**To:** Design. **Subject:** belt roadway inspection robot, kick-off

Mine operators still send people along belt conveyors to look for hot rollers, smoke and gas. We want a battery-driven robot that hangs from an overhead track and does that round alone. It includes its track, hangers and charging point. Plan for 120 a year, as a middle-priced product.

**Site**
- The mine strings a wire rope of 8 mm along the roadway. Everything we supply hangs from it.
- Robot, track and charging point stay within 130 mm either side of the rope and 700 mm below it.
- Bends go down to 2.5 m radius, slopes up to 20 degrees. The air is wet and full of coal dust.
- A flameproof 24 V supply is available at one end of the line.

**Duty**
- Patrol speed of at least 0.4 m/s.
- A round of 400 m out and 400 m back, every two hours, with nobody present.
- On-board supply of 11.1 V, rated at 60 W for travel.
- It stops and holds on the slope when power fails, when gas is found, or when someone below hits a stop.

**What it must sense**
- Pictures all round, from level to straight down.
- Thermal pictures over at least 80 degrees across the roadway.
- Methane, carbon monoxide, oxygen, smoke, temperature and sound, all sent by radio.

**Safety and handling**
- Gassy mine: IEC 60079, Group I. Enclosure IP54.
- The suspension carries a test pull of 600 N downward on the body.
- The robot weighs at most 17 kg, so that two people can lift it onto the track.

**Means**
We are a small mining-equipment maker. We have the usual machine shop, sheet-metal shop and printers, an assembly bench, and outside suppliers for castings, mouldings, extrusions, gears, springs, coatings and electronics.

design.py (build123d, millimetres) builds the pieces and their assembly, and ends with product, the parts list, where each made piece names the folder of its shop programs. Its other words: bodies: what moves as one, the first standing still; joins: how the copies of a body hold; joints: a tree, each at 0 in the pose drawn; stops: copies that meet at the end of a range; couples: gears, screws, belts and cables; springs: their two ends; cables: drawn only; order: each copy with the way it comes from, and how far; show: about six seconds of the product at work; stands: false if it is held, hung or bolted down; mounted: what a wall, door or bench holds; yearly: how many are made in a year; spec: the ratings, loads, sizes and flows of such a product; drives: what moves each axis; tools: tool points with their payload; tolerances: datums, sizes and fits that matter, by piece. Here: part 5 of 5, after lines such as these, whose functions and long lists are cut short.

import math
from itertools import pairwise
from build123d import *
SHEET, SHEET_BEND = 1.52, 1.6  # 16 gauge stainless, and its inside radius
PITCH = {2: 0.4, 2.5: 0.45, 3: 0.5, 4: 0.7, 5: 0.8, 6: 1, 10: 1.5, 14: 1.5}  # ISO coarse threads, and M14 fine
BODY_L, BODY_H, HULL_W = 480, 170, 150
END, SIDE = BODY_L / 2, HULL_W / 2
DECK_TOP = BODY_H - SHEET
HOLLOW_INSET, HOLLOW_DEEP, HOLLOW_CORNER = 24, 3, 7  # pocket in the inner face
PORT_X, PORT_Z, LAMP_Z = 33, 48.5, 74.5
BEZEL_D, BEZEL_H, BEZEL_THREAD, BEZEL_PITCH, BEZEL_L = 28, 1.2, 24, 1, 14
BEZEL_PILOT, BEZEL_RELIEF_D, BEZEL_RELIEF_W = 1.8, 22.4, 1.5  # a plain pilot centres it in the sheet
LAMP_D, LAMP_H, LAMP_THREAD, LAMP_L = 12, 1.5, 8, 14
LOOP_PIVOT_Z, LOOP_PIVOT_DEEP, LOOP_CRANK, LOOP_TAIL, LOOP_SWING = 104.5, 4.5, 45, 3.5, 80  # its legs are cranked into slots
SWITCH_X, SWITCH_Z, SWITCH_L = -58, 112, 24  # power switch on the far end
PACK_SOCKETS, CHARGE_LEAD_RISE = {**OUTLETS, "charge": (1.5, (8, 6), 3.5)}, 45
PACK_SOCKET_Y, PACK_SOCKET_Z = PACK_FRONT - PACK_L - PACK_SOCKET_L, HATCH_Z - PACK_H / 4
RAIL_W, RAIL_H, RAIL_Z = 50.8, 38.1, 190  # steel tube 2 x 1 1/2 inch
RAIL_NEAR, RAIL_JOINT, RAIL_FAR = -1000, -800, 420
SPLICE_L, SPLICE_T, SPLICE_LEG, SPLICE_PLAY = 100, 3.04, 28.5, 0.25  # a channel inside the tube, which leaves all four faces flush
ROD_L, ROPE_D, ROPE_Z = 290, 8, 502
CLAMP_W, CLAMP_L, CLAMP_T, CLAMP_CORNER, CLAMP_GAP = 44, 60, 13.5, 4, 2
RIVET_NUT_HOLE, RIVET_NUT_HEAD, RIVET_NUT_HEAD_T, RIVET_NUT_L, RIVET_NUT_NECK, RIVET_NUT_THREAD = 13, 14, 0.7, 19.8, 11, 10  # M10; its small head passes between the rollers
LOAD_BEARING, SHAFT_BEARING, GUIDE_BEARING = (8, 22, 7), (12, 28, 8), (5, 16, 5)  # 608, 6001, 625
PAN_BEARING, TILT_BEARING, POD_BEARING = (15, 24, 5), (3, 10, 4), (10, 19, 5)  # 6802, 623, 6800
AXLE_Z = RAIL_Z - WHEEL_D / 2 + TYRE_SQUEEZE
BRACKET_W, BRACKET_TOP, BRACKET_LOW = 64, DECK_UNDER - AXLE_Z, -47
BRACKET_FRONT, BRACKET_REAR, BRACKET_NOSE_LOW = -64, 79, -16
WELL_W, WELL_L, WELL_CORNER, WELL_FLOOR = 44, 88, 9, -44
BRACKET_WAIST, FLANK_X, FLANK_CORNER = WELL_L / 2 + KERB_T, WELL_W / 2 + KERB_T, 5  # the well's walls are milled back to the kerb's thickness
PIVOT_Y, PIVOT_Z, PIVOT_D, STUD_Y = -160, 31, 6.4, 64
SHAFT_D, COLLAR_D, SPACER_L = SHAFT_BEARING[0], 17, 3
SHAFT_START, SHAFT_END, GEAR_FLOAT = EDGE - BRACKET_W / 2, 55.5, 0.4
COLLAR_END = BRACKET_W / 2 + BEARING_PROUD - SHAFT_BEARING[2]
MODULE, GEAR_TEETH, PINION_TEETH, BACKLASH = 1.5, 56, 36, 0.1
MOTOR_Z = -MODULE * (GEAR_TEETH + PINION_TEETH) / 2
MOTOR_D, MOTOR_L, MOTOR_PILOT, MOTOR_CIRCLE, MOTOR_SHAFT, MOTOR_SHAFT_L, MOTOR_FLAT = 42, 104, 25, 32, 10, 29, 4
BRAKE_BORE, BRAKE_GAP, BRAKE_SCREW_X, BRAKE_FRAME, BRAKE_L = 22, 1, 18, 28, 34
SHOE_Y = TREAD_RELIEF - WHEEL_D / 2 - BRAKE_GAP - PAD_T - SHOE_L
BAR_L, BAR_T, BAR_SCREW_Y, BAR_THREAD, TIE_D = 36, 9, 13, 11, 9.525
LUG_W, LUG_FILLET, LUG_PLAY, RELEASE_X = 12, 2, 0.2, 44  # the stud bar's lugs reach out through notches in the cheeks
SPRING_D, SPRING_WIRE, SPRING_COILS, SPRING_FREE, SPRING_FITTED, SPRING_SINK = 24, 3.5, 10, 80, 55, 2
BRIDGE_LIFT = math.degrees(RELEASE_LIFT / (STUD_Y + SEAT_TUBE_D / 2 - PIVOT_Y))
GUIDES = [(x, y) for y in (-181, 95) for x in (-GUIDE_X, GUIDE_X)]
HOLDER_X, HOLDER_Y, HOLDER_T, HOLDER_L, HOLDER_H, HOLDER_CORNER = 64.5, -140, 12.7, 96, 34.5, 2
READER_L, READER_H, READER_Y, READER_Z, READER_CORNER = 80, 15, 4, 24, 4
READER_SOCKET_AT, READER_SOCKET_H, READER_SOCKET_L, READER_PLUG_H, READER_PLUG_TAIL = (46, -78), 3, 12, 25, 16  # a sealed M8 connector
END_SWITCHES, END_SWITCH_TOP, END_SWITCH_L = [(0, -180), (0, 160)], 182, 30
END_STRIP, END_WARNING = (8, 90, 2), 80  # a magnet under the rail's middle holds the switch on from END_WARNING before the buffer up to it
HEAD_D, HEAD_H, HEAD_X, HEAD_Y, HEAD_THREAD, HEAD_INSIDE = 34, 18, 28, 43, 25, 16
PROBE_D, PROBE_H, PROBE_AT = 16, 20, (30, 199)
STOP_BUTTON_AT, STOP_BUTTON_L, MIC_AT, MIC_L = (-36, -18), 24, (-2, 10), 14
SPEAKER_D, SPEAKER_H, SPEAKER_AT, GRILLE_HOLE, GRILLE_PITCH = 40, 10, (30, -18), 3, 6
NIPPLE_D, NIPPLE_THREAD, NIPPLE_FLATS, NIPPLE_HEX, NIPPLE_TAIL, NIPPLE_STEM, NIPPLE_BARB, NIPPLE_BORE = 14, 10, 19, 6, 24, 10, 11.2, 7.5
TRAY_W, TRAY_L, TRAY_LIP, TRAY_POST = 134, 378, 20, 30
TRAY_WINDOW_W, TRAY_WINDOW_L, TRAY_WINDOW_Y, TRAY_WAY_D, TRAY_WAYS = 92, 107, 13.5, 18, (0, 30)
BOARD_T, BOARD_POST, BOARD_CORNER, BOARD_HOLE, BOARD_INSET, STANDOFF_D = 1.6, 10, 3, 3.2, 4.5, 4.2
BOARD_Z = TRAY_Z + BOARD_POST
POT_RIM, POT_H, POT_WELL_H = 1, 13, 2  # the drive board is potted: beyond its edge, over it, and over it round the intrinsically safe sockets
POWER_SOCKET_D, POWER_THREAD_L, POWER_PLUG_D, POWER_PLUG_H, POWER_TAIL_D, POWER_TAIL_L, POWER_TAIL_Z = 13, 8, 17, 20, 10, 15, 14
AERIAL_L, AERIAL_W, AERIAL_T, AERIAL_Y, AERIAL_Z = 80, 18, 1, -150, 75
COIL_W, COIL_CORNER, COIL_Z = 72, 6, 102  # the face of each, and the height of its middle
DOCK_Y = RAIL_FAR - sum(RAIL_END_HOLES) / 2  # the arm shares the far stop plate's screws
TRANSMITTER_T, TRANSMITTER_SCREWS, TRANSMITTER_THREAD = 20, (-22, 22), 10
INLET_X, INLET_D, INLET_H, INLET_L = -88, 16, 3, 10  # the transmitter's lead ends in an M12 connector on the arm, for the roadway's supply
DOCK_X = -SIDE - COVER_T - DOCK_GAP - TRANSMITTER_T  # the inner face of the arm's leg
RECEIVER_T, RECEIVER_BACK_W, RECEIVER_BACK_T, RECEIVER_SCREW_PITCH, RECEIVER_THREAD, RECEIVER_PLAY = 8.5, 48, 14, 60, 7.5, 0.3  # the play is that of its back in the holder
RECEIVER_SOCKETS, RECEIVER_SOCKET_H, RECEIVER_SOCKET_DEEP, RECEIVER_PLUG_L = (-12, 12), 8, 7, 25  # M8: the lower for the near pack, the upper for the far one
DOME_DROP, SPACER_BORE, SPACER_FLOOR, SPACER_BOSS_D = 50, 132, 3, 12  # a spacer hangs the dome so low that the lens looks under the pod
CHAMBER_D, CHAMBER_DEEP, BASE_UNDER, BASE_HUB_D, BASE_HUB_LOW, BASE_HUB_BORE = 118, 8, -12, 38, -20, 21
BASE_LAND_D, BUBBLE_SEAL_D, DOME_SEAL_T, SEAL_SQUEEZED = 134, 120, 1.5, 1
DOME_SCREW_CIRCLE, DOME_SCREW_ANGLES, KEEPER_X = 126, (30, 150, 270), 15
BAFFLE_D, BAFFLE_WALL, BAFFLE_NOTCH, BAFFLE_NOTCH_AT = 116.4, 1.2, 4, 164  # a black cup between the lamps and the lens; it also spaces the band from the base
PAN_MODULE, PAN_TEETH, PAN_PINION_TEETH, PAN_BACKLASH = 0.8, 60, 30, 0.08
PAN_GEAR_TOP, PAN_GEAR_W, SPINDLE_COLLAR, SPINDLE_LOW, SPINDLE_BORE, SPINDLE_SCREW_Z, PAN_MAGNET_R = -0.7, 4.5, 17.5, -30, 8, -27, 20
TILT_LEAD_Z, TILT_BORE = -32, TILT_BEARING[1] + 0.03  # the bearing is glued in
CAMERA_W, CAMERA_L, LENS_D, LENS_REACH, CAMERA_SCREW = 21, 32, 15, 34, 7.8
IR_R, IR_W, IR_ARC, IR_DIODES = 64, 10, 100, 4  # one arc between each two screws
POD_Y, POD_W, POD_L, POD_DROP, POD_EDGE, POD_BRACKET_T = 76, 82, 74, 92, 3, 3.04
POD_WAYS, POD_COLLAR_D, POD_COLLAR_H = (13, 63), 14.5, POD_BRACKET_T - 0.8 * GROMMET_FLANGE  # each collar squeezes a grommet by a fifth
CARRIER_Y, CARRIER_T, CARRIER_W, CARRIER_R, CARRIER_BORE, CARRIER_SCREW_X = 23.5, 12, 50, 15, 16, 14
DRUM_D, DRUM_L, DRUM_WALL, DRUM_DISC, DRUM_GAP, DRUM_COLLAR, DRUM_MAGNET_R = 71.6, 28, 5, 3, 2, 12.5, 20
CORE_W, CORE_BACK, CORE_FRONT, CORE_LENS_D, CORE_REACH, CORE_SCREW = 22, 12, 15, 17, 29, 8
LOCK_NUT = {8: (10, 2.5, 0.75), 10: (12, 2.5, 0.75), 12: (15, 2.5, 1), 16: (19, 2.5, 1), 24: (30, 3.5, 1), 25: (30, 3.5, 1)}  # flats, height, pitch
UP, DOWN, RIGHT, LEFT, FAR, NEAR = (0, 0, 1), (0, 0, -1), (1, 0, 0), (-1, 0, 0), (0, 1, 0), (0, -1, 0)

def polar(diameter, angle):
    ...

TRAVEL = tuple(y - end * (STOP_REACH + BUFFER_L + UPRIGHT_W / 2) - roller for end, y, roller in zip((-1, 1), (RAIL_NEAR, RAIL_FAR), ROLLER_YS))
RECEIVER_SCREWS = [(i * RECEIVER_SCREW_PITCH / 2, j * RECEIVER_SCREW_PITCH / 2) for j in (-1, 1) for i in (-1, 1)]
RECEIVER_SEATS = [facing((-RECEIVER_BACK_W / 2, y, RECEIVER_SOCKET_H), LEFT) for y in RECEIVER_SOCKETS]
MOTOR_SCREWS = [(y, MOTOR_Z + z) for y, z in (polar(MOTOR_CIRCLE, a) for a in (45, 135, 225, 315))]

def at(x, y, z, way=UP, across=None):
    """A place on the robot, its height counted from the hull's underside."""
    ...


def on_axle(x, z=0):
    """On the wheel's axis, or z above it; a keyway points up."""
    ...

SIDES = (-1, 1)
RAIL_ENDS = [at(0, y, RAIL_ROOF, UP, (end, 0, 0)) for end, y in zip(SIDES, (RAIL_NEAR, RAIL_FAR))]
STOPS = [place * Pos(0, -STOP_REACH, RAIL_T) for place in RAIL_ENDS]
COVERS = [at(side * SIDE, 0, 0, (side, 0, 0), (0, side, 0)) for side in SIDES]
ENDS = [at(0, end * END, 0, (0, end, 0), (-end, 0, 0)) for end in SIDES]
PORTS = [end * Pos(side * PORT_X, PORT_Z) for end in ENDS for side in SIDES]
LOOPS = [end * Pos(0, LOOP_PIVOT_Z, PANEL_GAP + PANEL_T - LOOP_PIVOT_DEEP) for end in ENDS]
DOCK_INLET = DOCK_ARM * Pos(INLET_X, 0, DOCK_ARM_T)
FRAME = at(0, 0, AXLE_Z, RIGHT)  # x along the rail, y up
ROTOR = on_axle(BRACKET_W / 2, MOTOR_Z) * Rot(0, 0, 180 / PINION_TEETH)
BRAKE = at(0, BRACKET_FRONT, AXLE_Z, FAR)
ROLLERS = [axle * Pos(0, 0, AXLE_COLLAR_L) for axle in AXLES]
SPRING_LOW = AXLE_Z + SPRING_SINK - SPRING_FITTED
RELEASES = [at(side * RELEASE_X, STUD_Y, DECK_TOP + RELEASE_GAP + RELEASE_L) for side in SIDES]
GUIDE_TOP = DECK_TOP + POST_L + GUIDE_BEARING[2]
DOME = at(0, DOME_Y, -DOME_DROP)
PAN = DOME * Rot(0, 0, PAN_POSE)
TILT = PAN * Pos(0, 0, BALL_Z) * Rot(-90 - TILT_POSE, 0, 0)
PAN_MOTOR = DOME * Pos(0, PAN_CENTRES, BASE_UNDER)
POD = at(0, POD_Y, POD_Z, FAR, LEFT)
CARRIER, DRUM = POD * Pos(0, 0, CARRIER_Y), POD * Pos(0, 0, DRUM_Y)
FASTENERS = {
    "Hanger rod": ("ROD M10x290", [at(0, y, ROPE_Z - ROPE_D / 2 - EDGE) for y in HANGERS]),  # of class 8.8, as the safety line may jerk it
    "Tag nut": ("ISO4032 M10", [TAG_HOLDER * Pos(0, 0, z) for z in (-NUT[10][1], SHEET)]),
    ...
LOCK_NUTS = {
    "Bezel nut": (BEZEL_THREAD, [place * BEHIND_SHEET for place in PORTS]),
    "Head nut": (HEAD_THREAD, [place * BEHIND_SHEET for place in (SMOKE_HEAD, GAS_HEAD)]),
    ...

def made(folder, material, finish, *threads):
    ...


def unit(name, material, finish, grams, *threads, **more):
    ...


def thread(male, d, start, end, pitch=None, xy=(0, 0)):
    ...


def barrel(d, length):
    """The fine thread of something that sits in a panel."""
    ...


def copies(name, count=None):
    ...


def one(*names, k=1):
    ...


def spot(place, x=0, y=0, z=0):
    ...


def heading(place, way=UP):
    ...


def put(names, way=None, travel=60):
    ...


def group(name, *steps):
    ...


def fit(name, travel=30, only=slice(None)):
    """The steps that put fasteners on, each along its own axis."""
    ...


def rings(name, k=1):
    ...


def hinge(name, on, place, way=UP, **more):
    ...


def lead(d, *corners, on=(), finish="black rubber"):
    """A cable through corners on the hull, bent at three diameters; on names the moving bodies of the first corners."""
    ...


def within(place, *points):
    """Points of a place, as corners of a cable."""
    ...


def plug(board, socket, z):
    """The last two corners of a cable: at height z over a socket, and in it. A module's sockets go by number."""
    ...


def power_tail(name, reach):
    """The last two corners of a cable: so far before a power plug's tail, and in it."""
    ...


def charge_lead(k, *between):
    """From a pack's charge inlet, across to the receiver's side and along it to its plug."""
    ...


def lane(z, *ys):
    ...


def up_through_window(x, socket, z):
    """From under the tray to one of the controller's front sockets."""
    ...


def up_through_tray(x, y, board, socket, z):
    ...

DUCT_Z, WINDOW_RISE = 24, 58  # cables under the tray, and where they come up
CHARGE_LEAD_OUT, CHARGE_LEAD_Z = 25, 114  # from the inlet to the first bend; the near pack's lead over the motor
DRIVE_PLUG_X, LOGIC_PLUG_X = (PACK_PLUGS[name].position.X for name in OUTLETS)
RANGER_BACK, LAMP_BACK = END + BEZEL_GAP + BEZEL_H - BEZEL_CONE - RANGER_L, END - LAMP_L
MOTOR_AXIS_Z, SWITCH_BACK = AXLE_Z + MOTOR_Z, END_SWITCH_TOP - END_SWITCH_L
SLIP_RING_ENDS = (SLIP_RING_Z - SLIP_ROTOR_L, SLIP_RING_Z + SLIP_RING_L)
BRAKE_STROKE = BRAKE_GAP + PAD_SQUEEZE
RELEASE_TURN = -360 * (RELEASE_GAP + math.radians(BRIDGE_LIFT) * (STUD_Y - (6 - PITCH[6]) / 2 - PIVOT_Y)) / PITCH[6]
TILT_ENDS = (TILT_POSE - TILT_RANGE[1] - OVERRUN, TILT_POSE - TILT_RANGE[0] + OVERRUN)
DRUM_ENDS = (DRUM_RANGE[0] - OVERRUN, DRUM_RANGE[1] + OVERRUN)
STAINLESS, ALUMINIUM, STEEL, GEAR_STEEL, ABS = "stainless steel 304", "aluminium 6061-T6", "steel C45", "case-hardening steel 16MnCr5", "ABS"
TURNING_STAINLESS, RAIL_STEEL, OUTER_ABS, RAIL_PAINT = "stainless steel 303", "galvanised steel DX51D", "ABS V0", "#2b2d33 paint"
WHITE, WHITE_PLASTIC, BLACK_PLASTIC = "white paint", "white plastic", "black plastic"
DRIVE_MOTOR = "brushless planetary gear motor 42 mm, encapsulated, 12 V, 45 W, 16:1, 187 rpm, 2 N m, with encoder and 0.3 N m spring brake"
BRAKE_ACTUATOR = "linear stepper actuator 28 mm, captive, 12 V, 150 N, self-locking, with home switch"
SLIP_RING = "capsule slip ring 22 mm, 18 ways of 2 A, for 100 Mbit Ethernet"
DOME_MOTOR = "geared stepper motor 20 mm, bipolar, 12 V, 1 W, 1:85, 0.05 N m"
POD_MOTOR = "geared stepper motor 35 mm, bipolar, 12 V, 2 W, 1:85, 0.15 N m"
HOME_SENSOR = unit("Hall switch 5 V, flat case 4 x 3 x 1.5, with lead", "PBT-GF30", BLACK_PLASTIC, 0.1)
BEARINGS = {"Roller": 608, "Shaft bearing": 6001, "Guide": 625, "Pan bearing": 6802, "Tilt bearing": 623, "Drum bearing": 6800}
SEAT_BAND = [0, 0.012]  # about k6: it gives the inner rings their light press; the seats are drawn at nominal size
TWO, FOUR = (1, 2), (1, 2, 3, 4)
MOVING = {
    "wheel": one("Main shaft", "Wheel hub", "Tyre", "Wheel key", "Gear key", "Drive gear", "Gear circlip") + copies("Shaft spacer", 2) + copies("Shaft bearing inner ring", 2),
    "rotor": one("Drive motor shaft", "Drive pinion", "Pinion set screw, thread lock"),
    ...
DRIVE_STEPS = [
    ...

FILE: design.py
    group("deck set", put("Deck-1"), *fit("Flange nut", 10), *fit("Deck nut"), *fit("Post nut"), put("@drive", DOWN, 70), *fit("Bracket screw, thread lock"),
          put(copies("End switch", 2), UP, 45), *fit("End switch nut"), put("Reader socket-1", UP, 20), *fit("Socket nut"),
          put(copies("Lock block", 2), DOWN, 30), *fit("Block screw, thread lock"), *[put(f"@bay set {k}", DOWN, 80) for k in TWO], *fit("Bay screw, thread lock"),
          put("Pivot fork-1", UP, 30), *fit("Fork screw, thread lock"), put("Gear hood-1", UP, 35), *fit("Hood screw"), put("Rail brush-1", UP, 30), *fit("Brush screw"),
          put("Stud seal-1", UP, 10), put("Stud cap-1", UP, 10), put("@bridge set", UP, 125), put("Pivot pin-1", LEFT, 100), put(copies("Pin clip", 2), FAR, 14),
          put("Clamp spring-1", DOWN, 100), put("Spring seat-1", DOWN, 100), *fit("Grip nut", 45), put("@reader set", UP, 30), *fit("Holder screw"), put("Reader plug-1", UP, 15),
          put(copies("Guide post", 4), UP, 30), *[put(f"@guide set {k}", UP, 30) for k in FOUR], put(copies("Guide cap", 4), UP, 10), *fit("Guide screw, thread lock", 55)),
]
DOME_STEPS = [
    group("camera set", put("Camera cradle-1"), put("Tilt magnet-1", heading(TILT, LEFT), 10), put("Camera-1", heading(TILT, DOWN), 55), *fit("Camera screw")),
    group("camera head", put("Yoke-1"), put("Tilt home sensor-1", DOWN, 20), put("@camera set", DOWN, 50), put(one("Tilt motor", "Tilt motor shaft"), heading(PAN, RIGHT), 20), *fit("Tilt motor screw"),
          put(rings("Tilt bearing"), heading(PAN, LEFT), 25), *fit("Tilt pivot screw")),
    group("spindle set", put("Pan spindle-1"), put("Pan magnet-1", DOWN, 10)),
    group("dome", put("Dome base-1"), *fit("Ring insert"), *fit("Pan motor insert"), put("Dome bush-1", DOWN, 15), *[put(rings("Pan bearing", k), UP, 25) for k in TWO], *fit("Keeper screw"), put("Pan home sensor-1", UP, 15),
          put(one("Pan motor", "Pan motor shaft"), DOWN, 25), *fit("Pan motor screw"), put("Pan pinion-1", UP, 15), put("@spindle set", UP, 35), put(copies("Infrared lamp", 3), DOWN, 25),
          put("@camera head", DOWN, 25), *fit("Yoke screw", 40), put("Shroud-1", DOWN, 65), *fit("Shroud screw"), put(one("Slip ring", "Slip ring rotor"), UP, 15), put("Dome seal-1", UP, 10),
          put("Dome spacer-1", UP, 35), put("Ring collar-1", UP, 60), put("Dome seal-2", UP, 10)),
    group("band set", put("Infrared band-1"), put("Light baffle-1", UP, 25)),
]
POD_STEPS = [
    group("drum set", put("Drum-1"), *fit("Stop pin"), put("Drum magnet-1", NEAR, 20), put("Thermal window-1", DOWN, 10), put("Thermal core-1", FAR, 30), *fit("Core screw"),
          *[put(rings("Drum bearing", k), NEAR, 20) for k in TWO[::-1]]),
    group("carrier set", put("Drum carrier-1"), put("Drum home sensor-1", FAR, 10), put("@drum set", FAR, 20), put(one("Pod motor", "Pod motor shaft"), NEAR, 20), *fit("Pod motor screw, thread lock")),
    group("pod", put("Pod housing-1"), *fit("Pod insert"), put("Drum wiper-1", FAR, 45), put("@carrier set", FAR, 75), *fit("Carrier screw"), put("Pod lid-1", FAR, 15), *fit("Lid screw"),
          put("Pod bracket-1", UP, 15), *fit("Pod screw")),
]
BODY_STEPS = [
    *[group(f"port {k}", put(f"Port bezel-{k}"), put(f"Bezel gasket-{k}", heading(port, DOWN), 20), put(f"Ranger-{k}", heading(port, DOWN), 15)) for k, port in zip(FOUR, PORTS)],
    group("electronics", put("Tray-1"), *fit("Tray nut", 10), put(copies("Tray grommet", 2), UP, 15), *fit("Board post"), put(one("Controller board", "Drive board", "Network module", "Radio module"), UP, 20), *fit("Board screw"),
          put(one("Supply socket", "Motor socket"), UP, 20), {"put": ["Potting-1"], "in_place": "poured"}),
    group("receiver set", put("Charging receiver-1"), put("Receiver holder-1", RIGHT, 20), *fit("Receiver screw")),
    *[group(f"cover set {k}", put(f"Side cover-{k}"), put(one("Cover gasket", "Vent filter", "Aerial", k=k), heading(cover, DOWN), 15), *[put("Rating plate-1", RIGHT, 10)][:k - 1]) for k, cover in zip(TWO, COVERS)],
    *[group(f"panel set {k}", put(f"End panel-{k}"), put(f"Loop catch-{k}", heading(end), 10), put(f"Pull loop-{k}", heading(end), 25), *fit("Loop pin", 30, slice(2 * k - 2, 2 * k)),
            put(f"Panel gasket-{k}", heading(end, DOWN), 25)) for k, end in zip(TWO, ENDS)],
    *[group(f"pack set {k}", put(f"Battery pack-{k}"), put(f"Lock washer-{k}", heading(end), 10), put(f"Lock screw-{k}", heading(end), 95), put(f"@panel set {k}", heading(end), 20)) for k, end in zip(TWO, ENDS)],

    group("robot", put("Hull-1"), *[{"put": copies("Hull nut")[5 * k:5 * k + 5], "path": [[-10 * side, 0, 0], [0, 0, 40], [40 * side, 0, 0]]} for k, side in enumerate(SIDES)],
          *fit("Floor nut"), *[put(f"@port {k}", heading(port), 35) for k, port in zip(FOUR, PORTS)], *fit("Bezel nut"),
          put(copies("Signal lamp", 4)[:2], NEAR, 20), put(copies("Signal lamp", 4)[2:] + one("Power switch"), FAR, 30), *fit("Lamp nut"),
          put(one("Stop button", "Gas head", "Smoke head", "Temperature probe", "Microphone", "Drain grommet"), DOWN, 30), put(copies("Floor grommet", 3), UP, 30),
          *fit("Switch nut"), *fit("Head nut"), *fit("Probe nut"), put(["Loudspeaker-1", *copies("Weep filter", 2)], UP, 30),
          put("@dome", DOWN, 40), *fit("Dome screw", 80), put("Band seal-1", DOWN, 85), put("@band set", DOWN, 85),
          put("Bubble seal-1", DOWN, 65), put("Bubble-1", DOWN, 65), put("Trim ring-1", DOWN, 70), *fit("Ring screw", 40), put("@pod", DOWN, 30), *fit("Ear screw, thread lock"),
          put(copies("Tray post", 6), UP, 30), *fit("Floor screw, thread lock"), put("@electronics", UP, 145), *fit("Tray screw, thread lock"),
          put("@deck set", RIGHT, 160), *fit("Deck screw, thread lock"), put("Drain hose-1", DOWN, 110),
          {"put": one("Supply plug", "Motor plug"), "path": [[0, 0, POWER_THREAD_L + 1], [-70, 0, 0]]}, put("Cable guard-1", RIGHT, 20), *fit("Guard screw, thread lock"),
          put("@receiver set", LEFT, 30), *fit("Receiver holder screw, thread lock"), {"put": copies("Receiver plug", 2), "path": [[0, -20, 0], [-30, 0, 0]]},
          *[put(f"@cover set {k}", heading(cover), 20) for k, cover in zip(TWO, COVERS)], *fit("Cover screw"),
          *[put(f"@pack set {k}", heading(end), 145) for k, end in zip(TWO, ENDS)]),
]
ROBOT_STEPS = DRIVE_STEPS + DOME_STEPS + POD_STEPS + BODY_STEPS
ROBOT = [name for part in ROBOT_STEPS for step in part["steps"] for name in step["put"] if not name.startswith("@")]


def joined(kind, name, other, count=None):
    """Each copy of name to the copy of other that it sits in."""
    return [[copy, other if "-" in other else f"{other}-{k}", kind] for k, copy in enumerate(copies(name, count), 1)]


product = {
    "name": "Rail-hung mine inspection robot",
    "yearly": 120,
    "pieces": {
        "Rail": made("rail", RAIL_STEEL, RAIL_PAINT),
        "End rail": made("end_rail", RAIL_STEEL, RAIL_PAINT),
        "Rail splice": made("rail_splice", "mild steel S235", "zinc steel"),
        "Tag holder": made("tag_holder", STAINLESS, "stainless steel"),
        "Stop plate": made("stop_plate", "mild steel S235", RAIL_PAINT),
        "Stop block": made("stop_block", "mild steel S235", "zinc steel"),
        "Rail cap": made("rail_cap", STAINLESS, "stainless steel"),
        "Hull": made("hull", STAINLESS, WHITE),
        "Deck": made("deck", STAINLESS, WHITE),
        "Side cover": made("side_cover", OUTER_ABS, WHITE_PLASTIC),
        "Cover gasket": made("cover_gasket", "foam", "light grey rubber"),
        "Vent filter": made("vent_filter", "felt", "dark grey felt"),
        "Weep filter": made("weep_filter", "felt", "light grey felt"),
        "Rating plate": made("rating_plate", STAINLESS, "stainless steel"),
        "Port bezel": made("port_bezel", TURNING_STAINLESS, "stainless steel", thread(True, BEZEL_THREAD, -BEZEL_PILOT - BEZEL_RELIEF_W, -BEZEL_L, BEZEL_PITCH)),
        "Bezel gasket": made("bezel_gasket", "rubber EPDM", "black rubber"),
        "End panel": made("end_panel", OUTER_ABS, WHITE_PLASTIC),
        "Panel gasket": made("panel_gasket", "foam", "light grey rubber"),
        "Pull loop": made("pull_loop", STAINLESS, "stainless steel"),
        "Loop catch": made("loop_catch", "rubber EPDM", "light grey rubber"),
        "Battery bay": made("battery_bay", STAINLESS, "stainless steel"),
        "Lock block": made("lock_block", "brass C360", "brass"),
        "Tray": made("tray", STAINLESS, "stainless steel"),
        "Cable guard": made("cable_guard", STAINLESS, "stainless steel"),
        "Controller board": made("controller_board", "FR4", "green plastic"),
        "Drive board": made("drive_board", "FR4", "green plastic"),
        "Drive bracket": made("drive_bracket", "mild steel S235", "zinc steel"),
        "Motor plate": made("motor_plate", ALUMINIUM, "aluminium"),
        "Bearing cap": made("bearing_cap", STAINLESS, "stainless steel"),
        "Main shaft": made("main_shaft", "stainless steel 420", "stainless steel"),
        "Shaft spacer": made("shaft_spacer", TURNING_STAINLESS, "stainless steel"),
        "Wheel hub": made("wheel_hub", "mild steel S235", "zinc steel"),
        "Tyre": made("tyre", "TPU", "#c8641e plastic"),
        "Drive gear": made("drive_gear", GEAR_STEEL, "blackened steel"),
        "Drive pinion": made("drive_pinion", GEAR_STEEL, "blackened steel"),
        "Gear hood": made("gear_hood", OUTER_ABS, WHITE_PLASTIC),
        "Brake shoe": made("brake_shoe", "brass C360", "brass"),
        "Brake pad": made("brake_pad", "rubber NBR", "black rubber"),
        "Bridge cheek": made("bridge_cheek", "mild steel S235", "zinc steel"),
        "Stud bar": made("stud_bar", "mild steel S235", "zinc steel", *[thread(False, 6, -BAR_T / 2, BAR_T / 2, xy=(x, 0)) for x in (-RELEASE_X, 0, RELEASE_X)]),
        "Bridge tie": made("bridge_tie", TURNING_STAINLESS, "stainless steel"),
        "Load axle": made("load_axle", TURNING_STAINLESS, "stainless steel"),
        "Pivot fork": made("pivot_fork", "mild steel S235", "zinc steel"),
        "Pivot pin": made("pivot_pin", TURNING_STAINLESS, "stainless steel"),
        "Clamp spring": made("clamp_spring", "spring steel", "steel"),
        "Spring seat": made("spring_seat", TURNING_STAINLESS, "stainless steel"),
        "Stud seal": made("stud_seal", "foam", "light grey rubber"),
        "Stud cap": made("stud_cap", TURNING_STAINLESS, "stainless steel"),
        "Guide cap": made("guide_cap", TURNING_STAINLESS, "stainless steel"),
        "Guide wheel": made("guide_wheel", "acetal (POM)", "grey plastic"),
        "Guide post": made("guide_post", TURNING_STAINLESS, "stainless steel"),
        "Reader holder": made("reader_holder", OUTER_ABS, "light grey plastic"),
        "Dome base": made("dome_base", OUTER_ABS, WHITE_PLASTIC),
        "Dome spacer": made("dome_spacer", OUTER_ABS, WHITE),
        "Dome seal": made("dome_seal", "foam", "light grey rubber"),
        "Band seal": made("band_seal", "foam", "black rubber"),
        "Infrared band": made("infrared_band", "PC", BLACK_PLASTIC),  # infrared-pass sheet
        "Light baffle": made("light_baffle", ABS, BLACK_PLASTIC),
        "Ring collar": made("ring_collar", "rubber EPDM", "black rubber"),
        "Bubble seal": made("bubble_seal", "foam", "light grey rubber"),
        "Trim ring": made("trim_ring", TURNING_STAINLESS, WHITE),
        "Pan spindle": made("pan_spindle", ALUMINIUM, "aluminium"),
        "Pan pinion": made("pan_pinion", "acetal (POM)", WHITE_PLASTIC),
        "Yoke": made("yoke", ABS, BLACK_PLASTIC),
        "Camera cradle": made("camera_cradle", ABS, BLACK_PLASTIC),
        "Shroud": made("shroud", ABS, BLACK_PLASTIC),
        "Pod bracket": made("pod_bracket", STAINLESS, WHITE),
        "Pod housing": made("pod_housing", OUTER_ABS, WHITE),
        "Drum wiper": made("drum_wiper", "foam", "dark grey rubber"),
        "Pod lid": made("pod_lid", OUTER_ABS, WHITE),
        "Drum carrier": made("drum_carrier", ALUMINIUM, "aluminium"),
        "Drum": made("drum", TURNING_STAINLESS, "blackened steel"),
        "Dock arm": made("dock_arm", "mild steel S235", "zinc steel"),
        "Receiver holder": made("receiver_holder", STAINLESS, "stainless steel"),

        "Rope": unit("wire rope 8 mm, 6 x 19, galvanised", STEEL, "dark grey steel", 365),
        "Clamp plate": unit("suspension clamp for 8 mm wire rope, two grooved plates, tapped M10", "mild steel S235", "zinc steel", 250, thread(False, 10, 0, -CLAMP_T)),
        "Rivet nut": unit("blind rivet nut M10, reduced head, sheet 1-3.5, steel", "mild steel S235", "zinc steel", 8, thread(False, 10, RIVET_NUT_THREAD - RIVET_NUT_L, -RIVET_NUT_L)),
        "Buffer": unit("rubber buffer 15 x 15 with M4 x 10 stud", "rubber NR", "black rubber", 5, thread(True, 4, 0, -10)),
        "Drive motor": unit(DRIVE_MOTOR, STEEL, "blackened steel", 720, *[thread(False, 4, 0, -8, xy=(y, z - MOTOR_Z)) for y, z in MOTOR_SCREWS]),
        "Drive motor shaft": unit(DRIVE_MOTOR, STEEL, "steel", 25),
        "Brake actuator": unit(BRAKE_ACTUATOR, STEEL, "blackened steel", 120),
        "Brake rod": unit(BRAKE_ACTUATOR, STAINLESS, "stainless steel", 7, thread(True, 4, SHOE_Y - BRACKET_FRONT, SHOE_Y - BRACKET_FRONT + 7)),
        "Pan motor": unit(DOME_MOTOR, STEEL, "zinc steel", 22),
        "Pan motor shaft": unit(DOME_MOTOR, "brass C360", "brass", 2),
        "Tilt motor": unit(DOME_MOTOR, STEEL, "zinc steel", 22),
        "Tilt motor shaft": unit(DOME_MOTOR, "brass C360", "brass", 2),
        "Pod motor": unit(POD_MOTOR, STEEL, "zinc steel", 85),
        "Pod motor shaft": unit(POD_MOTOR, "brass C360", "brass", 2),
        "Slip ring": unit(SLIP_RING, ABS, BLACK_PLASTIC, 14),
        "Slip ring rotor": unit(SLIP_RING, ABS, BLACK_PLASTIC, 4),
        "Battery pack": unit("potted lithium manganese battery pack 3S, 11.1 V, 5 Ah, with its own protection and thermistor, a steel tube for its lock screw, and three sockets: a 12 A outlet, an intrinsically safe 2 A outlet and a one-way 3 A charge inlet",
                             ABS, "dark grey plastic", 900),
        "Potting": unit("two-part silicone potting compound, 160 ml", "silicone", "dark grey rubber", 185),
        **{name: unit(f"blind-mate battery plug, two poles and a short pilot pin, {kind}, with two M3 inserts", "PA6", BLACK_PLASTIC, grams, *[thread(False, 3, 0, 8, xy=(s * PACK_SOCKETS[socket][2], 0)) for s in SIDES])
           for name, socket, kind, grams in (("Drive plug", "drive", "15 A, sealed, Ex e, moulded on its lead", 9), ("Logic plug", "logic", "3 A", 6), ("Charge plug", "charge", "3 A, sealed, Ex e, moulded on its lead", 5))},
        "Charging transmitter": unit("potted inductive charging transmitter, Ex mb, 24 V, 80 W, for a gap of 5 to 15 mm, with foreign-object detection and a two-core lead", "PBT-GF30", BLACK_PLASTIC, 200,
                                     *[thread(False, 4, 0, -TRANSMITTER_THREAD, xy=(0, y)) for y in TRANSMITTER_SCREWS]),
        "Dock inlet": unit("sealed M12 power connector, Ex e, two poles, 12 A, front mount, with solder cups that are potted after wiring", "brass C360", "chrome", 12, barrel(12, INLET_L)),
        "Charging receiver": unit("potted inductive charging receiver, Ex mb, with two isolated, fused CC/CV outputs, each 12.6 V, 2.5 A on an M8 socket, and a thermal cut-out", "PBT-GF30", BLACK_PLASTIC, 150,
                                  *[thread(False, 3, 0, -RECEIVER_THREAD, xy=point) for point in RECEIVER_SCREWS],
                                  *[{"male": False, "d": 8, "pitch": 1, "from": spot(seat), "to": spot(seat, z=-RECEIVER_SOCKET_DEEP)} for seat in RECEIVER_SEATS]),
        "Receiver plug": unit("sealed M8 plug, Ex e, three poles, 4 A, straight, screw-locked, moulded on its lead", "PA6", BLACK_PLASTIC, 5, thread(True, 8, 0, -6, 1)),
        **{f"{name} socket": unit(f"sealed M12 power socket, Ex e, L-coded, five poles, 16 A, {gender}, with solder tails", "brass C360", "chrome", 14, thread(True, 12, POT_H, POT_H + POWER_THREAD_L, 1))
           for name, gender in (("Supply", "male"), ("Motor", "female"))},
        **{f"{name} plug": unit(f"sealed M12 power plug, Ex e, L-coded, five poles, 16 A, {gender}, angled, screw-locked, moulded on its lead", "PA6", BLACK_PLASTIC, 14, thread(False, 12, 0, POWER_THREAD_L + 1, 1))
           for name, gender in (("Supply", "female"), ("Motor", "male"))},
        "Network module": unit("Ethernet switch module 5 V, 1 W, four ports, with serial server", "FR4", "green plastic", 18),
        "Radio module": unit("Wi-Fi radio module 5 V, 2 W, with intercom audio", "FR4", "blue plastic", 20),
        "Aerial": unit("flat adhesive aerial 2.4 GHz, 80 x 18", "FR4", BLACK_PLASTIC, 3),
        "Camera": unit("zoom camera module 4 MP, 12 V, 2 W", ALUMINIUM, BLACK_PLASTIC, 38, *[thread(False, 2, CAMERA_L / 2, CAMERA_L / 2 - 5, xy=(s * CAMERA_SCREW, s * CAMERA_SCREW)) for s in SIDES]),
        "Infrared lamp": unit("infrared LED arc 850 nm, 100 degree beam, 12 V, 0.5 W", "FR4", BLACK_PLASTIC, 4),
        "Bubble": unit("camera dome bubble 94 mm, optical polycarbonate", "PC", "clear", 46),
        "Thermal core": unit("thermal imaging core 384 x 288, 5 V, 1 W", ALUMINIUM, BLACK_PLASTIC, 32, *[thread(False, 3, 0, 6, xy=(s * CORE_SCREW, -CORE_SCREW)) for s in SIDES]),
        "Thermal window": unit("germanium window 20 x 1, coated", "glass", "dark grey glass", 1.7),
        "Ranger": unit("ultrasonic ranger 18 mm, 12 V, RS-485, sealed", "PBT-GF30", BLACK_PLASTIC, 12),
        "Signal lamp": unit("flat LED signal lamp M8, 12 V, 0.2 W", "brass C360", "light grey plastic", 5, barrel(LAMP_THREAD, LAMP_L)),
        "Power switch": unit("latching push switch 16 mm, 12 V, 2 A, sealed", STAINLESS, "stainless steel", 16, barrel(16, SWITCH_L)),
        "Stop button": unit("emergency stop button 16 mm, latching, normally closed, 3 A", "PA6", "#c0281e plastic", 22, barrel(16, STOP_BUTTON_L)),
        "Gas head": unit("gas sensor head for methane, carbon monoxide and oxygen, 12 V, RS-485, with a 2 A trip contact", STAINLESS, "light grey plastic", 110, barrel(HEAD_THREAD, HEAD_INSIDE)),
        "Smoke head": unit("smoke sensor head, 12 V, RS-485", STAINLESS, "light grey plastic", 90, barrel(HEAD_THREAD, HEAD_INSIDE)),
        "Temperature probe": unit("temperature and humidity probe M12, 12 V, RS-485", STAINLESS, "stainless steel", 25, barrel(12, HEAD_INSIDE)),
        "Microphone": unit("panel microphone M12, 150 Hz to 15 kHz, sealed", STAINLESS, "stainless steel", 10, barrel(12, MIC_L)),
        "Loudspeaker": unit("sealed loudspeaker 40 mm, 8 ohm, 2 W", ABS, BLACK_PLASTIC, 18),
        "Tag reader": unit("RFID tag reader 13.56 MHz, potted, 12 V, RS-485", "PBT-GF30", "grey plastic", 20),
        "Reader socket": unit("sealed M8 sensor socket, four poles, 3 A, front mount, with leads", "brass C360", "chrome", 6.3, barrel(10, READER_SOCKET_L), thread(False, 8, READER_SOCKET_H, READER_SOCKET_H - 7, 1)),
        "Reader plug": unit("sealed M8 sensor plug, four poles, 3 A, angled, moulded on its lead", "PA6", BLACK_PLASTIC, 5, thread(True, 8, 0, -6, 1)),
        "Position tag": unit("passive RFID disc tag 30 x 3, for metal, self-adhesive", ABS, BLACK_PLASTIC, 4),
        "End switch": unit("magnetic proximity switch M12 x 30, 12 V, NPN open collector", "brass C360", "chrome", 18, barrel(12, END_SWITCH_L)),
        "Pan home sensor": HOME_SENSOR, "Tilt home sensor": HOME_SENSOR, "Drum home sensor": HOME_SENSOR,
        "Rail brush": unit("antistatic strip brush 42 mm, two tufts, with foot", "PA6", BLACK_PLASTIC, 6),
        "Drain nipple": unit("hose barb fitting M14x1.5, hose 10 mm, straight, brass", "brass C360", "brass", 29.7, thread(True, NIPPLE_D, 0, -NIPPLE_THREAD)),
        "Drain hose": unit("silicone hose 14 x 9.5", "silicone", "grey rubber", 8, flexible=True),
        **{name: unit(f"rubber grommet {size} for a 1.5 mm panel", "rubber EPDM", "black rubber", grams, flexible=True)
           for name, size, grams in (("Drain grommet", "18 x 14", 1.6), ("Floor grommet", "14 x 10", 1.1), ("Tray grommet", "18 x 14", 1.6))},
        "Dome bush": unit("nylon cable bush 12 x 4", "PA6", BLACK_PLASTIC, 0.2),
        "Tray post": unit("brass hexagon pillar, 30 long, tapped M4 at both ends", "brass C360", "brass", 9.2, thread(False, 4, 0, 10), thread(False, 4, TRAY_POST, TRAY_POST - 10)),
        "Wheel key": unit("parallel key DIN6885 A 4 x 4 x 20, steel C45", STEEL, "steel", 2.4),
        "Gear key": unit("parallel key DIN6885 A 4 x 4 x 10, steel C45", STEEL, "steel", 1.1),
        "Gear circlip": unit("shaft circlip DIN 471 12 x 1, groove 11.5 x 1.1", "spring steel", "blackened steel", 0.5, flexible=True),
        **{name: unit("shaft circlip DIN 471 8 x 0.8, groove 7.6 x 0.9", "spring steel", "blackened steel", 0.24, flexible=True) for name in ("Roller circlip", "Axle circlip")},
        "Wave washer": unit("wave spring washer for bearing 6001, 27.6 x 23 x 0.3, 40 N", "spring steel", "steel", 0.43, flexible=True),
        "Shoe O-ring": {"bought": "ORING 19x1.5"},
        "Pin clip": {"bought": "DIN6799 5"},
        "End magnet": unit("ferrite magnet strip 90 x 8 x 2, self-adhesive", "PA6", BLACK_PLASTIC, 5.2),  # plastic-bonded
        **{f"{axis} magnet": {"bought": "MAGNET 3x2"} for axis in ("Pan", "Tilt", "Drum")},
        **{f"{name} {ring} ring": {"bought": f"BEARING {number}"} for name, number in BEARINGS.items() for ring in ("inner", "outer")},
        **{name: {"bought": size} for name, (size, _) in FASTENERS.items()},
        **{name: {"bought": FASTENERS[name][0], "finish": WHITE} for name in ("Cover screw", "Deck screw, thread lock", "Floor screw, thread lock", "Ear screw, thread lock", "Ring screw")},
        # What is clinched into 304 sheet is of the hardened stainless kind that is sold for it
        **{name: {"bought": FASTENERS[name][0], "material": "hardened stainless steel", "finish": "stainless steel"}
           for name in ("Hull nut", "Floor nut", "Flange nut", "Deck nut", "Post nut", "Bay nut", "Tray nut", "Board post")},
        **{name: unit(f"hex lock nut M{d}x{pitch}, {flats} across flats, {height} high", "brass C360", "chrome", round((0.866 * flats ** 2 - 0.785 * d ** 2) * height * 0.0085, 1), thread(False, d, 0, height, pitch))
           for name, (d, _) in LOCK_NUTS.items() for flats, height, pitch in [LOCK_NUT[d]]},
    },
    "bodies": {"rail": ["Rail-1"], "carriage": [name for name in ROBOT if not any(name in body for body in MOVING.values())], **MOVING},
    "joins": [
        *joined("press", "Hull nut", "Hull-1"), *joined("press", "Floor nut", "Hull-1"), *joined("press", "Flange nut", "Deck-1"), *joined("press", "Deck nut", "Deck-1"), *joined("press", "Post nut", "Deck-1"),
        *[[nut, f"Battery bay-{k // 4 + 1}", "press"] for k, nut in enumerate(copies("Bay nut"))],
        *joined("press", "Board post", "Tray-1"), *joined("press", "Tray nut", "Tray-1"),
        *joined("press", "Pod insert", "Pod housing-1"), *joined("press", "Ring insert", "Dome base-1"), *joined("press", "Pan motor insert", "Dome base-1"),  # the knurled inserts are melted in
        *joined("press", "Splice nut", "Rail splice-1"), ["Rivet nut-1", "Rail-1", "crimp"], ["Rivet nut-2", "End rail-1", "crimp"], ["Rivet nut-3", "Rail-1", "crimp"],
        *[[axle, f"Bridge cheek-{k % 2 + 1}", "press"] for k, axle in enumerate(copies("Load axle", 4))], *[[socket, "Potting-1", "glue"] for socket in one("Supply socket", "Motor socket")],
        ["End magnet-1", "End rail-1", "glue"], ["End magnet-2", "Rail-1", "glue"], ["Position tag-1", "Tag holder-1", "glue"],
        *joined("glue", "Weep filter", "Hull-1", 2), ["Potting-1", "Drive board-1", "glue"], *joined("glue", "Cover gasket", "Side cover", 2), *joined("glue", "Vent filter", "Side cover", 2),
        *joined("glue", "Aerial", "Side cover", 2), ["Rating plate-1", "Side cover-2", "glue"], *joined("glue", "Ranger", "Port bezel", 4),
        *joined("glue", "Battery pack", "End panel", 2), *joined("glue", "Panel gasket", "End panel", 2), *joined("glue", "Loop catch", "End panel", 2),
        *[[pin, f"End panel-{k // 2 + 1}", "press"] for k, pin in enumerate(copies("Loop pin"))],
        *[["Rope-1", plate, "clamp"] for plate in copies("Clamp plate", 3)],
        ["Loudspeaker-1", "Hull-1", "glue"], ["Drain hose-1", "Drain nipple-1", "press"],
        ["Drain grommet-1", "Hull-1", "snap"], *joined("snap", "Floor grommet", "Hull-1", 3), *joined("snap", "Tray grommet", "Tray-1", 2),
        ["Dome bush-1", "Dome base-1", "glue"], ["Stud seal-1", "Deck-1", "glue"], ["Stud cap-1", "Deck-1", "glue"], ["Drum wiper-1", "Pod housing-1", "glue"], ["Pod lid-1", "Pod housing-1", "glue"],
        ["Light baffle-1", "Infrared band-1", "glue"], ["Slip ring rotor-1", "Pan spindle-1", "glue"], ["Ring collar-1", "Dome spacer-1", "glue"], ["Ring collar-1", "Slip ring-1", "press"],
        ["Tyre-1", "Wheel hub-1", "overmould"], *joined("press", "Shaft bearing inner ring", "Main shaft-1", 2), ["Brake pad-1", "Brake shoe-1", "glue"],
        *joined("press", "Guide outer ring", "Guide wheel", 4), ["Tag reader-1", "Reader holder-1", "glue"],
        *joined("glue", "Infrared lamp", "Dome base-1", 3), ["Pan home sensor-1", "Dome base-1", "glue"], ["Pan magnet-1", "Pan spindle-1", "glue"],
        *joined("press", "Pan bearing inner ring", "Pan spindle-1", 2), ["Pan pinion-1", "Pan motor shaft-1", "press"],
        ["Tilt bearing outer ring-1", "Yoke-1", "glue"], ["Tilt home sensor-1", "Yoke-1", "glue"], ["Tilt magnet-1", "Camera cradle-1", "glue"], ["Tilt motor shaft-1", "Camera cradle-1", "glue"],
        *joined("press", "Drum bearing inner ring", "Drum-1", 2), *joined("glue", "Drum bearing outer ring", "Drum carrier-1", 2), ["Pod motor shaft-1", "Drum-1", "glue"], ["Stop pin-1", "Drum-1", "press"],
        ["Drum home sensor-1", "Drum carrier-1", "glue"], ["Drum magnet-1", "Drum-1", "glue"], ["Thermal window-1", "Drum-1", "glue"],
    ],
    "joints": [
        {"name": "travel", "type": "slide", "on": "rail", "moves": "carriage", "at": spot(at(0, 0, RAIL_Z)), "axis": FAR, "range": TRAVEL},
        hinge("wheel", "carriage", on_axle(0)),
        hinge("rotor", "carriage", ROTOR),
        hinge("bridge", "carriage", FRAME * Pos(PIVOT_Y, PIVOT_Z), range=[0, BRIDGE_LIFT]),
        *[{**hinge(f"release {k}", "bridge", place, range=[RELEASE_TURN, 0], after={"bridge": BRIDGE_LIFT}, holds_by=[f"Release screw-{k}", "Stud bar-1"]), "type": "screw", "pitch": PITCH[6]}
          for k, place in zip(TWO, RELEASES)],
        *[hinge(f"loop {k}", "carriage", place, RIGHT, range=[0, LOOP_SWING], holds_by=one("Loop catch", "Pull loop", k=k)) for k, place in zip(TWO, LOOPS)],
        *[hinge(f"roller {k}", "bridge", place) for k, place in zip(FOUR, ROLLERS)],
        *[hinge(f"guide {k}", "carriage", at(x, y, GUIDE_TOP)) for k, (x, y) in zip(FOUR, GUIDES)],  # they turn only while they touch the rail's flank
        {"name": "brake", "type": "slide", "on": "carriage", "moves": "brake", "at": spot(BRAKE), "axis": FAR, "range": [0, BRAKE_STROKE]},
        hinge("pan", "carriage", DOME),
        hinge("pan pinion", "carriage", PAN_MOTOR),
        hinge("tilt", "pan", TILT, RIGHT, range=TILT_ENDS),
        hinge("drum", "carriage", DRUM, range=DRUM_ENDS),
    ],
    "stops": [
        *[{"joint": "travel", "at": end, "between": ["Bridge cheek-1", buffer]} for buffer, end in zip(("Buffer-2", "Buffer-3"), TRAVEL)],
        {"joint": "brake", "at": BRAKE_STROKE, "between": ["Brake pad-1", "Tyre-1"]},
        {"joint": "bridge", "at": 0, "between": ["Roller outer ring-3", "Rail-1"]},
        {"joint": "bridge", "at": BRIDGE_LIFT, "between": ["Spring seat-1", "Drive bracket-1"]},
        *[{"joint": f"release {k}", "at": RELEASE_TURN, "between": [f"Release screw-{k}", "Deck-1"]} for k in TWO],
        *[{"joint": f"loop {k}", "at": end, "between": one("Pull loop", "End panel", k=k)} for k in TWO for end in (0, LOOP_SWING)],
        *[{"joint": "tilt", "at": end, "between": ["Camera cradle-1", "Yoke-1"]} for end in TILT_ENDS],
        *[{"joint": "drum", "at": end, "between": ["Stop pin-1", "Drum carrier-1"]} for end in DRUM_ENDS],
    ],
    "springs": [{"copy": "Clamp spring-1", "from": ["carriage", spot(at(0, STUD_Y, AXLE_Z + SPRING_SINK))], "to": ["bridge", spot(at(0, STUD_Y, SPRING_LOW))]}],
    "couples": [
        {"follows": "wheel", "drive": "travel", "between": ["Tyre-1", "Rail-1"], "friction": True},
        *[{"follows": f"roller {k}", "drive": "travel", "between": ["Rail-1", f"Roller outer ring-{k}"], "friction": True} for k in FOUR],
        {"follows": "rotor", "drive": "wheel", "ratio": -GEAR_TEETH / PINION_TEETH, "between": ["Drive pinion-1", "Drive gear-1"]},
        {"follows": "pan pinion", "drive": "pan", "ratio": -PAN_TEETH / PAN_PINION_TEETH, "between": ["Pan pinion-1", "Pan spindle-1"]},
    ],
    "drives": [
        {"joint": "travel", "by": one("Drive motor", "Drive motor shaft"), "rated": 75, "peak": 150, "speed": 500, "brake": True},
        {"joint": "brake", "by": one("Brake actuator", "Brake rod"), "rated": 150, "peak": 150, "speed": 10},
        {"joint": "pan", "by": one("Pan motor", "Pan motor shaft"), "rated": 0.09, "peak": 0.1, "speed": 60},
        {"joint": "tilt", "by": one("Tilt motor", "Tilt motor shaft"), "rated": 0.05, "peak": 0.05, "speed": 40},
        {"joint": "drum", "by": one("Pod motor", "Pod motor shaft"), "rated": 0.15, "peak": 0.15, "speed": 30},
    ],
    "tools": [  # it carries nothing but its own instruments
        {"on": "Camera-1", "at": spot(TILT, z=LENS_REACH), "payload_kg": 0},
        {"on": "Thermal core-1", "at": spot(DRUM, 0, -CORE_REACH, DRUM_DISC + CORE_W / 2), "payload_kg": 0},
    ],
    # Supply rails; the two packs are never joined, and each of a pack's two outlets stays dead, inside its potting, until its own plug's pilot pin is home
    #   drive, 11.1 V, from the near pack's 12 A outlet: 5 A rated and 9.7 A peak for the encapsulated travel motor, 0.4 A for its spring brake; 15 A fuse; it runs only in potting,
    #     sheathed leads and locked Ex e connectors; each line of "link" leaves it through a potted barrier of 1 kilohm and two 4.7 V zener diodes
    #   logic, 11.1 V, 1.1 A, from the far pack's intrinsically safe 2 A outlet, through the power switch: camera, rangers, heads, probe, reader, end switches and lamps, with 21 uF in all
    #   steppers, 11.1 V, 0.7 A: from the logic rail through the stop button and the gas head's trip contact; the same loop closes the near pack's pilot, and holds the drive rail on and the spring brake open
    #   5 V, 2 A at most, and 3.3 V, 0.1 A: made on the controller, for network module, radio, thermal core, encoder, home sensors and microcontroller
    #   charge, 12.6 V, 2.5 A to each pack: from the receiver's two isolated outputs, each by a sheathed lead of its own and locked Ex e plugs, to the pack's inlet, which passes current only inward
    #     and which the pack's protection and thermistor shut; it passes no board, so it works with the power switch off or a pack flat. The controller reads both packs' volts, and drives to the dock when one is low
    #   dock, 24 V, 3.3 A: from the roadway's flameproof supply, which has a cabinet of its own, to the M12 inlet on the arm, and by a two-core lead to the transmitter; the coil is live only while the receiver answers
    # Drivers and inputs
    #   drive motor: three half bridges on the drive board, "motor"; its spring brake: a low-side switch, "holding brake"; both by one lead to the motor socket; its encoder: "feedback"
    #   pan, tilt, pod and brake steppers: one dual bridge each on the controller, at the socket of that name; home sensors: "pan home", "pod home", and the plugs of tilt and brake
    #   rangers, heads, probe and reader: RS-485 at "near bus", "far bus", "gas", "smoke", "probe" and "reader"; camera and thermal core: the network module; sound: the radio
    #   end switches: "near end" and "far end"; lamps: "near lamps", "far lamps" and "infrared"; stop button and gas trip: "stop" and "gas trip" on the drive board
    # Two sockets take the same plug only where their pins carry the same: the lamps, the end switches, the bus, like steppers and home sensors, and both ends of "supply" and "link"
    # Each lead has several cores and a keyed plug of its own, and is tied to the guard, the tray or a post, and behind each grommet; the ties are not drawn
    # The leads to the tilting camera and to the drum are loose bundles of fine wires with slack for the whole swing, drawn as round cables
    "cables": [
        lead(6, (DRIVE_PLUG_X, -PACK_SOCKET_Y, PACK_SOCKET_Z), (DRIVE_PLUG_X, -64, PACK_SOCKET_Z), *power_tail("Supply", 22), finish="orange rubber"),
        lead(4, (LOGIC_PLUG_X, PACK_SOCKET_Y, PACK_SOCKET_Z), (LOGIC_PLUG_X, 73, PACK_SOCKET_Z), *lane(PACK_SOCKET_Z, 73, -68), (2, -70, 78), *plug("drive", "far pack", 78)),
        charge_lead(0, (-83, CHARGE_LEAD_Z), (30, CHARGE_LEAD_Z), (75, COIL_Z + RECEIVER_SOCKETS[0])),
        charge_lead(1, (83, COIL_Z + RECEIVER_SOCKETS[1])),

        lead(4, *within(DOCK_INLET, (0, 0, -INLET_L), (0, 0, -2 * INLET_L)), *[(DOCK_X + TRANSMITTER_T / 2, DOCK_Y, z) for z in (RAIL_Z, COIL_Z + COIL_W / 2)], on=["rail"] * 4, finish="orange rubber"),
        lead(3, (SWITCH_X, END - SWITCH_L, SWITCH_Z), (SWITCH_X, 195, SWITCH_Z), (SWITCH_X, 195, 86), *lane(86, 195, -70), *plug("drive", "power", 76)),
        lead(3, (*STOP_BUTTON_AT, STOP_BUTTON_L), (*STOP_BUTTON_AT, 42), (-12, -30, 61), (-9, -70, 64), *plug("drive", "stop", 64), finish="red rubber"),
        lead(3, (HEAD_X + 6, HEAD_Y, HEAD_INSIDE), (HEAD_X + 6, HEAD_Y, DUCT_Z + 4), (HEAD_X + 6, -40, DUCT_Z + 4), (TRAY_WAYS[1] + 3, -70, DUCT_Z), *up_through_tray(3, 3, "drive", "gas trip", 72), finish="red rubber"),
        lead(4, *plug("drive", "supply", 64)[::-1], *lane(64, -105, 121), *plug("controller", "supply", 64)),
        lead(4, *plug("drive", "link", 69)[::-1], *lane(69, -62, 76), *plug("controller", "link", 69), finish="grey rubber"),
        lead(6, (-62, -MOTOR_D / 2, MOTOR_AXIS_Z), *power_tail("Motor", 23), finish="orange rubber"),
        lead(4, (-67, MOTOR_D / 2, MOTOR_AXIS_Z), (-67, 55, MOTOR_AXIS_Z), *plug("controller", "feedback", 70), finish="grey rubber"),
        lead(3, (BRAKE_FRAME / 2, -90, AXLE_Z), (TRAY_W / 2, -90, AXLE_Z), *lane(120, -60, 60), *plug("controller", "brake", 76)),

        lead(3, *within(DOME, (-10, 42, -23), (-30, 40, -23), (-30, 40, DOME_DROP + DUCT_Z)), (-20, -55, DUCT_Z), *up_through_window(-20, "pan", 64)),
        lead(1.5, *within(DOME, (-2, -PAN_MAGNET_R, -7), (-30, -PAN_MAGNET_R, -6), (-36, 15, -6), (-28, 36.5, -6), (-28, 36.5, DOME_DROP + DUCT_Z)), (-17, -55, DUCT_Z), *up_through_window(-17, "pan home", 60)),
        *[lead(2, *within(DOME, *[(*polar(2 * IR_R, angle + turn), z) for turn, z in ((-13, -13.6), (-13, -17.5), (13, -17.5), (13, -13.6))])) for angle in DOME_SCREW_ANGLES[::2]],
        lead(2.5, *within(DOME, *[(*polar(2 * r, BAFFLE_NOTCH_AT), -14.8) for r in (IR_R - 3, 48)], (-40, 26, -22), (-31.5, 36.8, -22), (-31.5, 36.8, DOME_DROP + DUCT_Z)), (-31.5, -65, DUCT_Z), (-23, -45, DUCT_Z), *up_through_window(-23, "infrared", 68)),
        lead(3, *within(PAN, (30, 0, -35), (26, 0, TILT_LEAD_Z), (-1.8, 0, TILT_LEAD_Z), (-1.8, 0, SLIP_RING_ENDS[0])), on=["pan"] * 4),
        lead(1.2, *within(PAN, (-16.4, 0, -43.5), (-16.4, 2.5, TILT_LEAD_Z), (0.5, 2.5, TILT_LEAD_Z), (0.5, 2.5, SLIP_RING_ENDS[0])), on=["pan"] * 4),
        lead(2.5, *within(TILT, (7, 0, -CAMERA_L / 2), (7, 0, -CAMERA_L / 2 - 7)), *within(PAN, (7, -16, -32), (2, -6, -32.5), (0.6, -2.3, -31), (0.6, -2.3, SLIP_RING_ENDS[0])), on=["tilt"] * 2 + ["pan"] * 4, finish="blue rubber"),
        lead(3, *within(DOME, (2, 0, SLIP_RING_ENDS[1]), (2, 0, DOME_DROP + 82.5)), *lane(82.5, -95, 68), *plug("controller", "tilt", 76)),
        lead(2.5, *within(DOME, (-2, 0, SLIP_RING_ENDS[1]), (-2, 0, DOME_DROP + 62)), *plug("switch", 4, 62), finish="blue rubber"),
        lead(3, *within(CARRIER, (0, 30.5, POD_WAYS[0] - CARRIER_Y)), (0, POD_Y + POD_WAYS[0], DUCT_Z), *up_through_window(7, "pod", 64)),
        lead(1.5, *within(CARRIER, (0, DRUM_MAGNET_R + 1.5, CARRIER_T + 1), (0, 41, CARRIER_T + 1)), *within(POD, (0, 41, POD_WAYS[1] - 2)), (0, POD_Y + POD_WAYS[1] - 2, DUCT_Z - 5), *up_through_window(11, "pod home", 60)),
        lead(2.5, *within(DRUM, (0, CORE_BACK, 20), (0, CORE_BACK + 6, 20), (0, CORE_BACK + 6, DRUM_L + 2)), *within(POD, (0, 39, POD_WAYS[1] + 4.5), (0, 48, POD_WAYS[1] + 2.2)), (0, POD_Y + POD_WAYS[1] + 2.2, DUCT_Z),
             (14, 80, DUCT_Z), (14, -90, DUCT_Z), *up_through_tray(-3, 3, "switch", 3, 68), on=["drum"] * 3, finish="blue rubber"),

        *[lead(3, (end * 28, end * RANGER_BACK, PORT_Z), (end * 28, end * 201, PORT_Z + 8), (-end * 28, end * 201, PORT_Z + 8), (-end * 28, end * RANGER_BACK, PORT_Z)) for end in SIDES],
        lead(3, (37, -RANGER_BACK, PORT_Z), (37, -196, PORT_Z), *lane(56, -185, 134.5), (62, 134.5, 72), *plug("controller", "near bus", 72)),
        lead(3, (-37, RANGER_BACK, PORT_Z), (-37, 196, PORT_Z), (-37, 180, 68), *plug("controller", "far bus", 68)),
        lead(3, (HOLDER_X - HOLDER_T / 2 + 1, HOLDER_Y + 15, DECK_TOP + READER_Z), *[(READER_SOCKET_AT[0], y, DECK_TOP + READER_Z) for y in (HOLDER_Y + 15, READER_SOCKET_AT[1] - READER_PLUG_TAIL)]),
        lead(3, (*READER_SOCKET_AT, DECK_TOP - READER_SOCKET_L), (*READER_SOCKET_AT, 128), *lane(128, -55, 135), *plug("controller", "reader", 80)),
        lead(3, (*PROBE_AT, HEAD_INSIDE), (*PROBE_AT, 82), *plug("controller", "probe", 82)),
        lead(3, (-HEAD_X, HEAD_Y, HEAD_INSIDE), (-HEAD_X, HEAD_Y, 85), *plug("controller", "smoke", 85)),
        lead(3, (HEAD_X, HEAD_Y, HEAD_INSIDE), (HEAD_X, HEAD_Y, 72), (HEAD_X - 8, 100, 72), *plug("controller", "gas", 72)),
        lead(3, (*END_SWITCHES[0], SWITCH_BACK), (*END_SWITCHES[0], 142), (28, -165, 142), (28, -90, 142), *lane(134, -80, 150), *plug("controller", "near end", 80)),
        lead(3, (*END_SWITCHES[1], SWITCH_BACK), (*END_SWITCHES[1], 142), (-28, 160, 142), (-28, 88, 142), (-48, 88, 138), (-48, 166, 86), *plug("controller", "far end", 76)),
        *[lead(2, (end * 31.5, end * LAMP_BACK, LAMP_Z), (end * 31.5, end * 212, LAMP_Z), (-end * 31.5, end * 212, LAMP_Z), (-end * 31.5, end * LAMP_BACK, LAMP_Z)) for end in SIDES],
        lead(2, (34.5, -LAMP_BACK, LAMP_Z), (34.5, -205, LAMP_Z), *lane(LAMP_Z, -190, 178), (-8, 178, LAMP_Z - 10), *plug("controller", "near lamps", LAMP_Z - 10)),
        lead(2, (-34.5, LAMP_BACK, LAMP_Z), (-34.5, 200, LAMP_Z), *plug("controller", "far lamps", LAMP_Z)),

        lead(3, *plug("controller", "network", 79)[::-1], *lane(79, 166, -130), (-29, -130, 79), *plug("switch", 2, 70), finish="grey rubber"),
        lead(3, *plug("controller", "radio", 60)[::-1], *lane(60, 166, -150), *plug("radio", 4, 60)),
        lead(3, *plug("switch", 1, 74)[::-1], *plug("radio", 1, 74), finish="blue rubber"),
        lead(3, (*MIC_AT, MIC_L), (*MIC_AT, DUCT_Z), (10.5, -15, DUCT_Z), (10.5, -95, DUCT_Z), *up_through_tray(-3, -3, "radio", 2, 62)),
        lead(3, (*SPEAKER_AT, SHEET + SPEAKER_H), (*SPEAKER_AT, DUCT_Z - 2), (42, -45, DUCT_Z - 2), (42, -127, DUCT_Z), *up_through_tray(3, -3, "radio", 3, 58)),
        *[lead(1.2, (25 + 5 * side, -170, BOARD_Z + BOARD_T + 3), (25 + 5 * side, -170, AERIAL_Z + 6),  # with a loop, so that the cover comes away
               *[(side * x, y, AERIAL_Z + 6) for x, y in ((50, -170), (50, -138), (62, -138), (62, -170), (SIDE + HOLLOW_DEEP - AERIAL_T, -170))]) for side in SIDES],
    ],
    "order": [
        *ROBOT_STEPS,
        *[group(f"stop set {k}", put(f"Stop plate-{k}"), put([f"Buffer-{2 * k - 1}", f"Buffer-{2 * k}"], heading(stop, NEAR), 20)) for k, stop in zip(TWO, STOPS)],
        group("dock", put("Dock arm-1"), put("Charging transmitter-1", RIGHT, 20), *fit("Transmitter screw"), put("Dock inlet-1", UP, 20), *fit("Inlet nut")),
        group("splice set", put("Rail splice-1"), *fit("Splice nut")),
        group("tag set", put("Tag holder-1"), put("Position tag-1", LEFT, 10)),
        put("Rail-1"), put("@splice set", NEAR, SPLICE_L), put("End rail-1", NEAR, SPLICE_L), *fit("Splice screw, thread lock"), put(copies("Rivet nut", 3), UP, 30), put(copies("End magnet", 2), DOWN, 10),
        *fit("Hanger rod"), put("Tag nut-1", UP, ROD_L), put("@tag set", UP, ROD_L), put("Tag nut-2", UP, ROD_L),
        *fit("Rod nut"), put(copies("Clamp plate", 6)[:3], UP, 20), put("Rope-1", UP, 20), put(copies("Clamp plate", 6)[3:], UP, 20),
        *fit("Clamp bolt", 45), *fit("Clamp nut"),
        put("@robot", FAR, RAIL_FAR + BODY_L), *[put(f"Stop block-{k}", heading(end, FAR), 50) for k, end in zip(TWO, RAIL_ENDS)], *[put(f"@stop set {k}", UP, 20) for k in TWO], put("@dock", UP, 20), *fit("Stop screw, thread lock"),
        *[put(f"Rail cap-{k}", heading(stop, FAR), 10) for k, stop in zip(TWO, STOPS)], *fit("Rail cap screw, thread lock"),
    ],
    "show": [
        {"move": {"travel": -450, "pan": -90, "tilt": 25}, "seconds": 1.5},
        {"move": {"brake": BRAKE_STROKE, "drum": 70, "pan": 100, "tilt": -45}, "seconds": 1.5},
        {"move": {"brake": 0}, "seconds": 0.3},
        {"move": {"travel": TRAVEL[1] - END_WARNING, "pan": -100, "tilt": 10, "drum": -10}, "seconds": 2},
        {"move": {"travel": TRAVEL[1]}, "seconds": 1},
        {"move": {"travel": 0, "pan": 0, "tilt": 0, "drum": 0}, "seconds": 1.2},
    ],
    "tolerances": {
        "Drive bracket": {"general": "ISO 2768-mK", "datums": [[0, (BRACKET_WAIST + STUD_Y) / 2, BRACKET_TOP], [BRACKET_W / 2, BRACKET_WAIST / 2, 0]],
                          "features": [{"at": [side * (BRACKET_W + WELL_W) / 4, 0, 0], "d": SHAFT_BEARING[1], "size": "H7", "ra": 1.6} for side in SIDES]},
        "Main shaft": {"general": "ISO 2768-mK", "datums": [[-SHAFT_D / 2, 0, 0], [0, (SHAFT_D + COLLAR_D) / 4, COLLAR_END]],
                       "features": [{"at": [-SHAFT_D / 2, 0, z], "size": SEAT_BAND, "ra": 0.8} for z in (SHAFT_START + SHAFT_BEARING[2] / 2, COLLAR_END + SHAFT_BEARING[2] / 2)]},
        "Dome base": {"general": "ISO 2768-mK", "datums": [[(CHAMBER_D + BASE_LAND_D) / 4, 0, 0]],
                      "features": [{"at": [0, 0, -CHAMBER_DEEP - PAN_BEARING[2]], "d": PAN_BEARING[1], "size": "H9", "ra": 1.6}]},
        "Pan spindle": {"general": "ISO 2768-mK", "datums": [[(PAN_BEARING[0] + SPINDLE_COLLAR) / 4, 0, -CHAMBER_DEEP]],
                        "features": [{"at": [PAN_BEARING[0] / 2, 0, -CHAMBER_DEEP - PAN_BEARING[2]], "size": SEAT_BAND, "ra": 0.8}]},
        "Drum": {"general": "ISO 2768-mK", "datums": [[(POD_BEARING[0] + DRUM_COLLAR) / 4, 0, -DRUM_GAP]],
                 "features": [{"at": [POD_BEARING[0] / 2, 0, -DRUM_GAP - POD_BEARING[2]], "size": SEAT_BAND, "ra": 0.8}]},
    },
    "stands": False,
    "mounted": ["Rope-1"],
    "spec": {"grams": 23400, "volts": 11.1, "watts": 60, "ip": 54, "loads": [{"on": "Hull-1", "newtons": 600, "way": DOWN, "at": spot(at(0, 0, 0))}]},
}
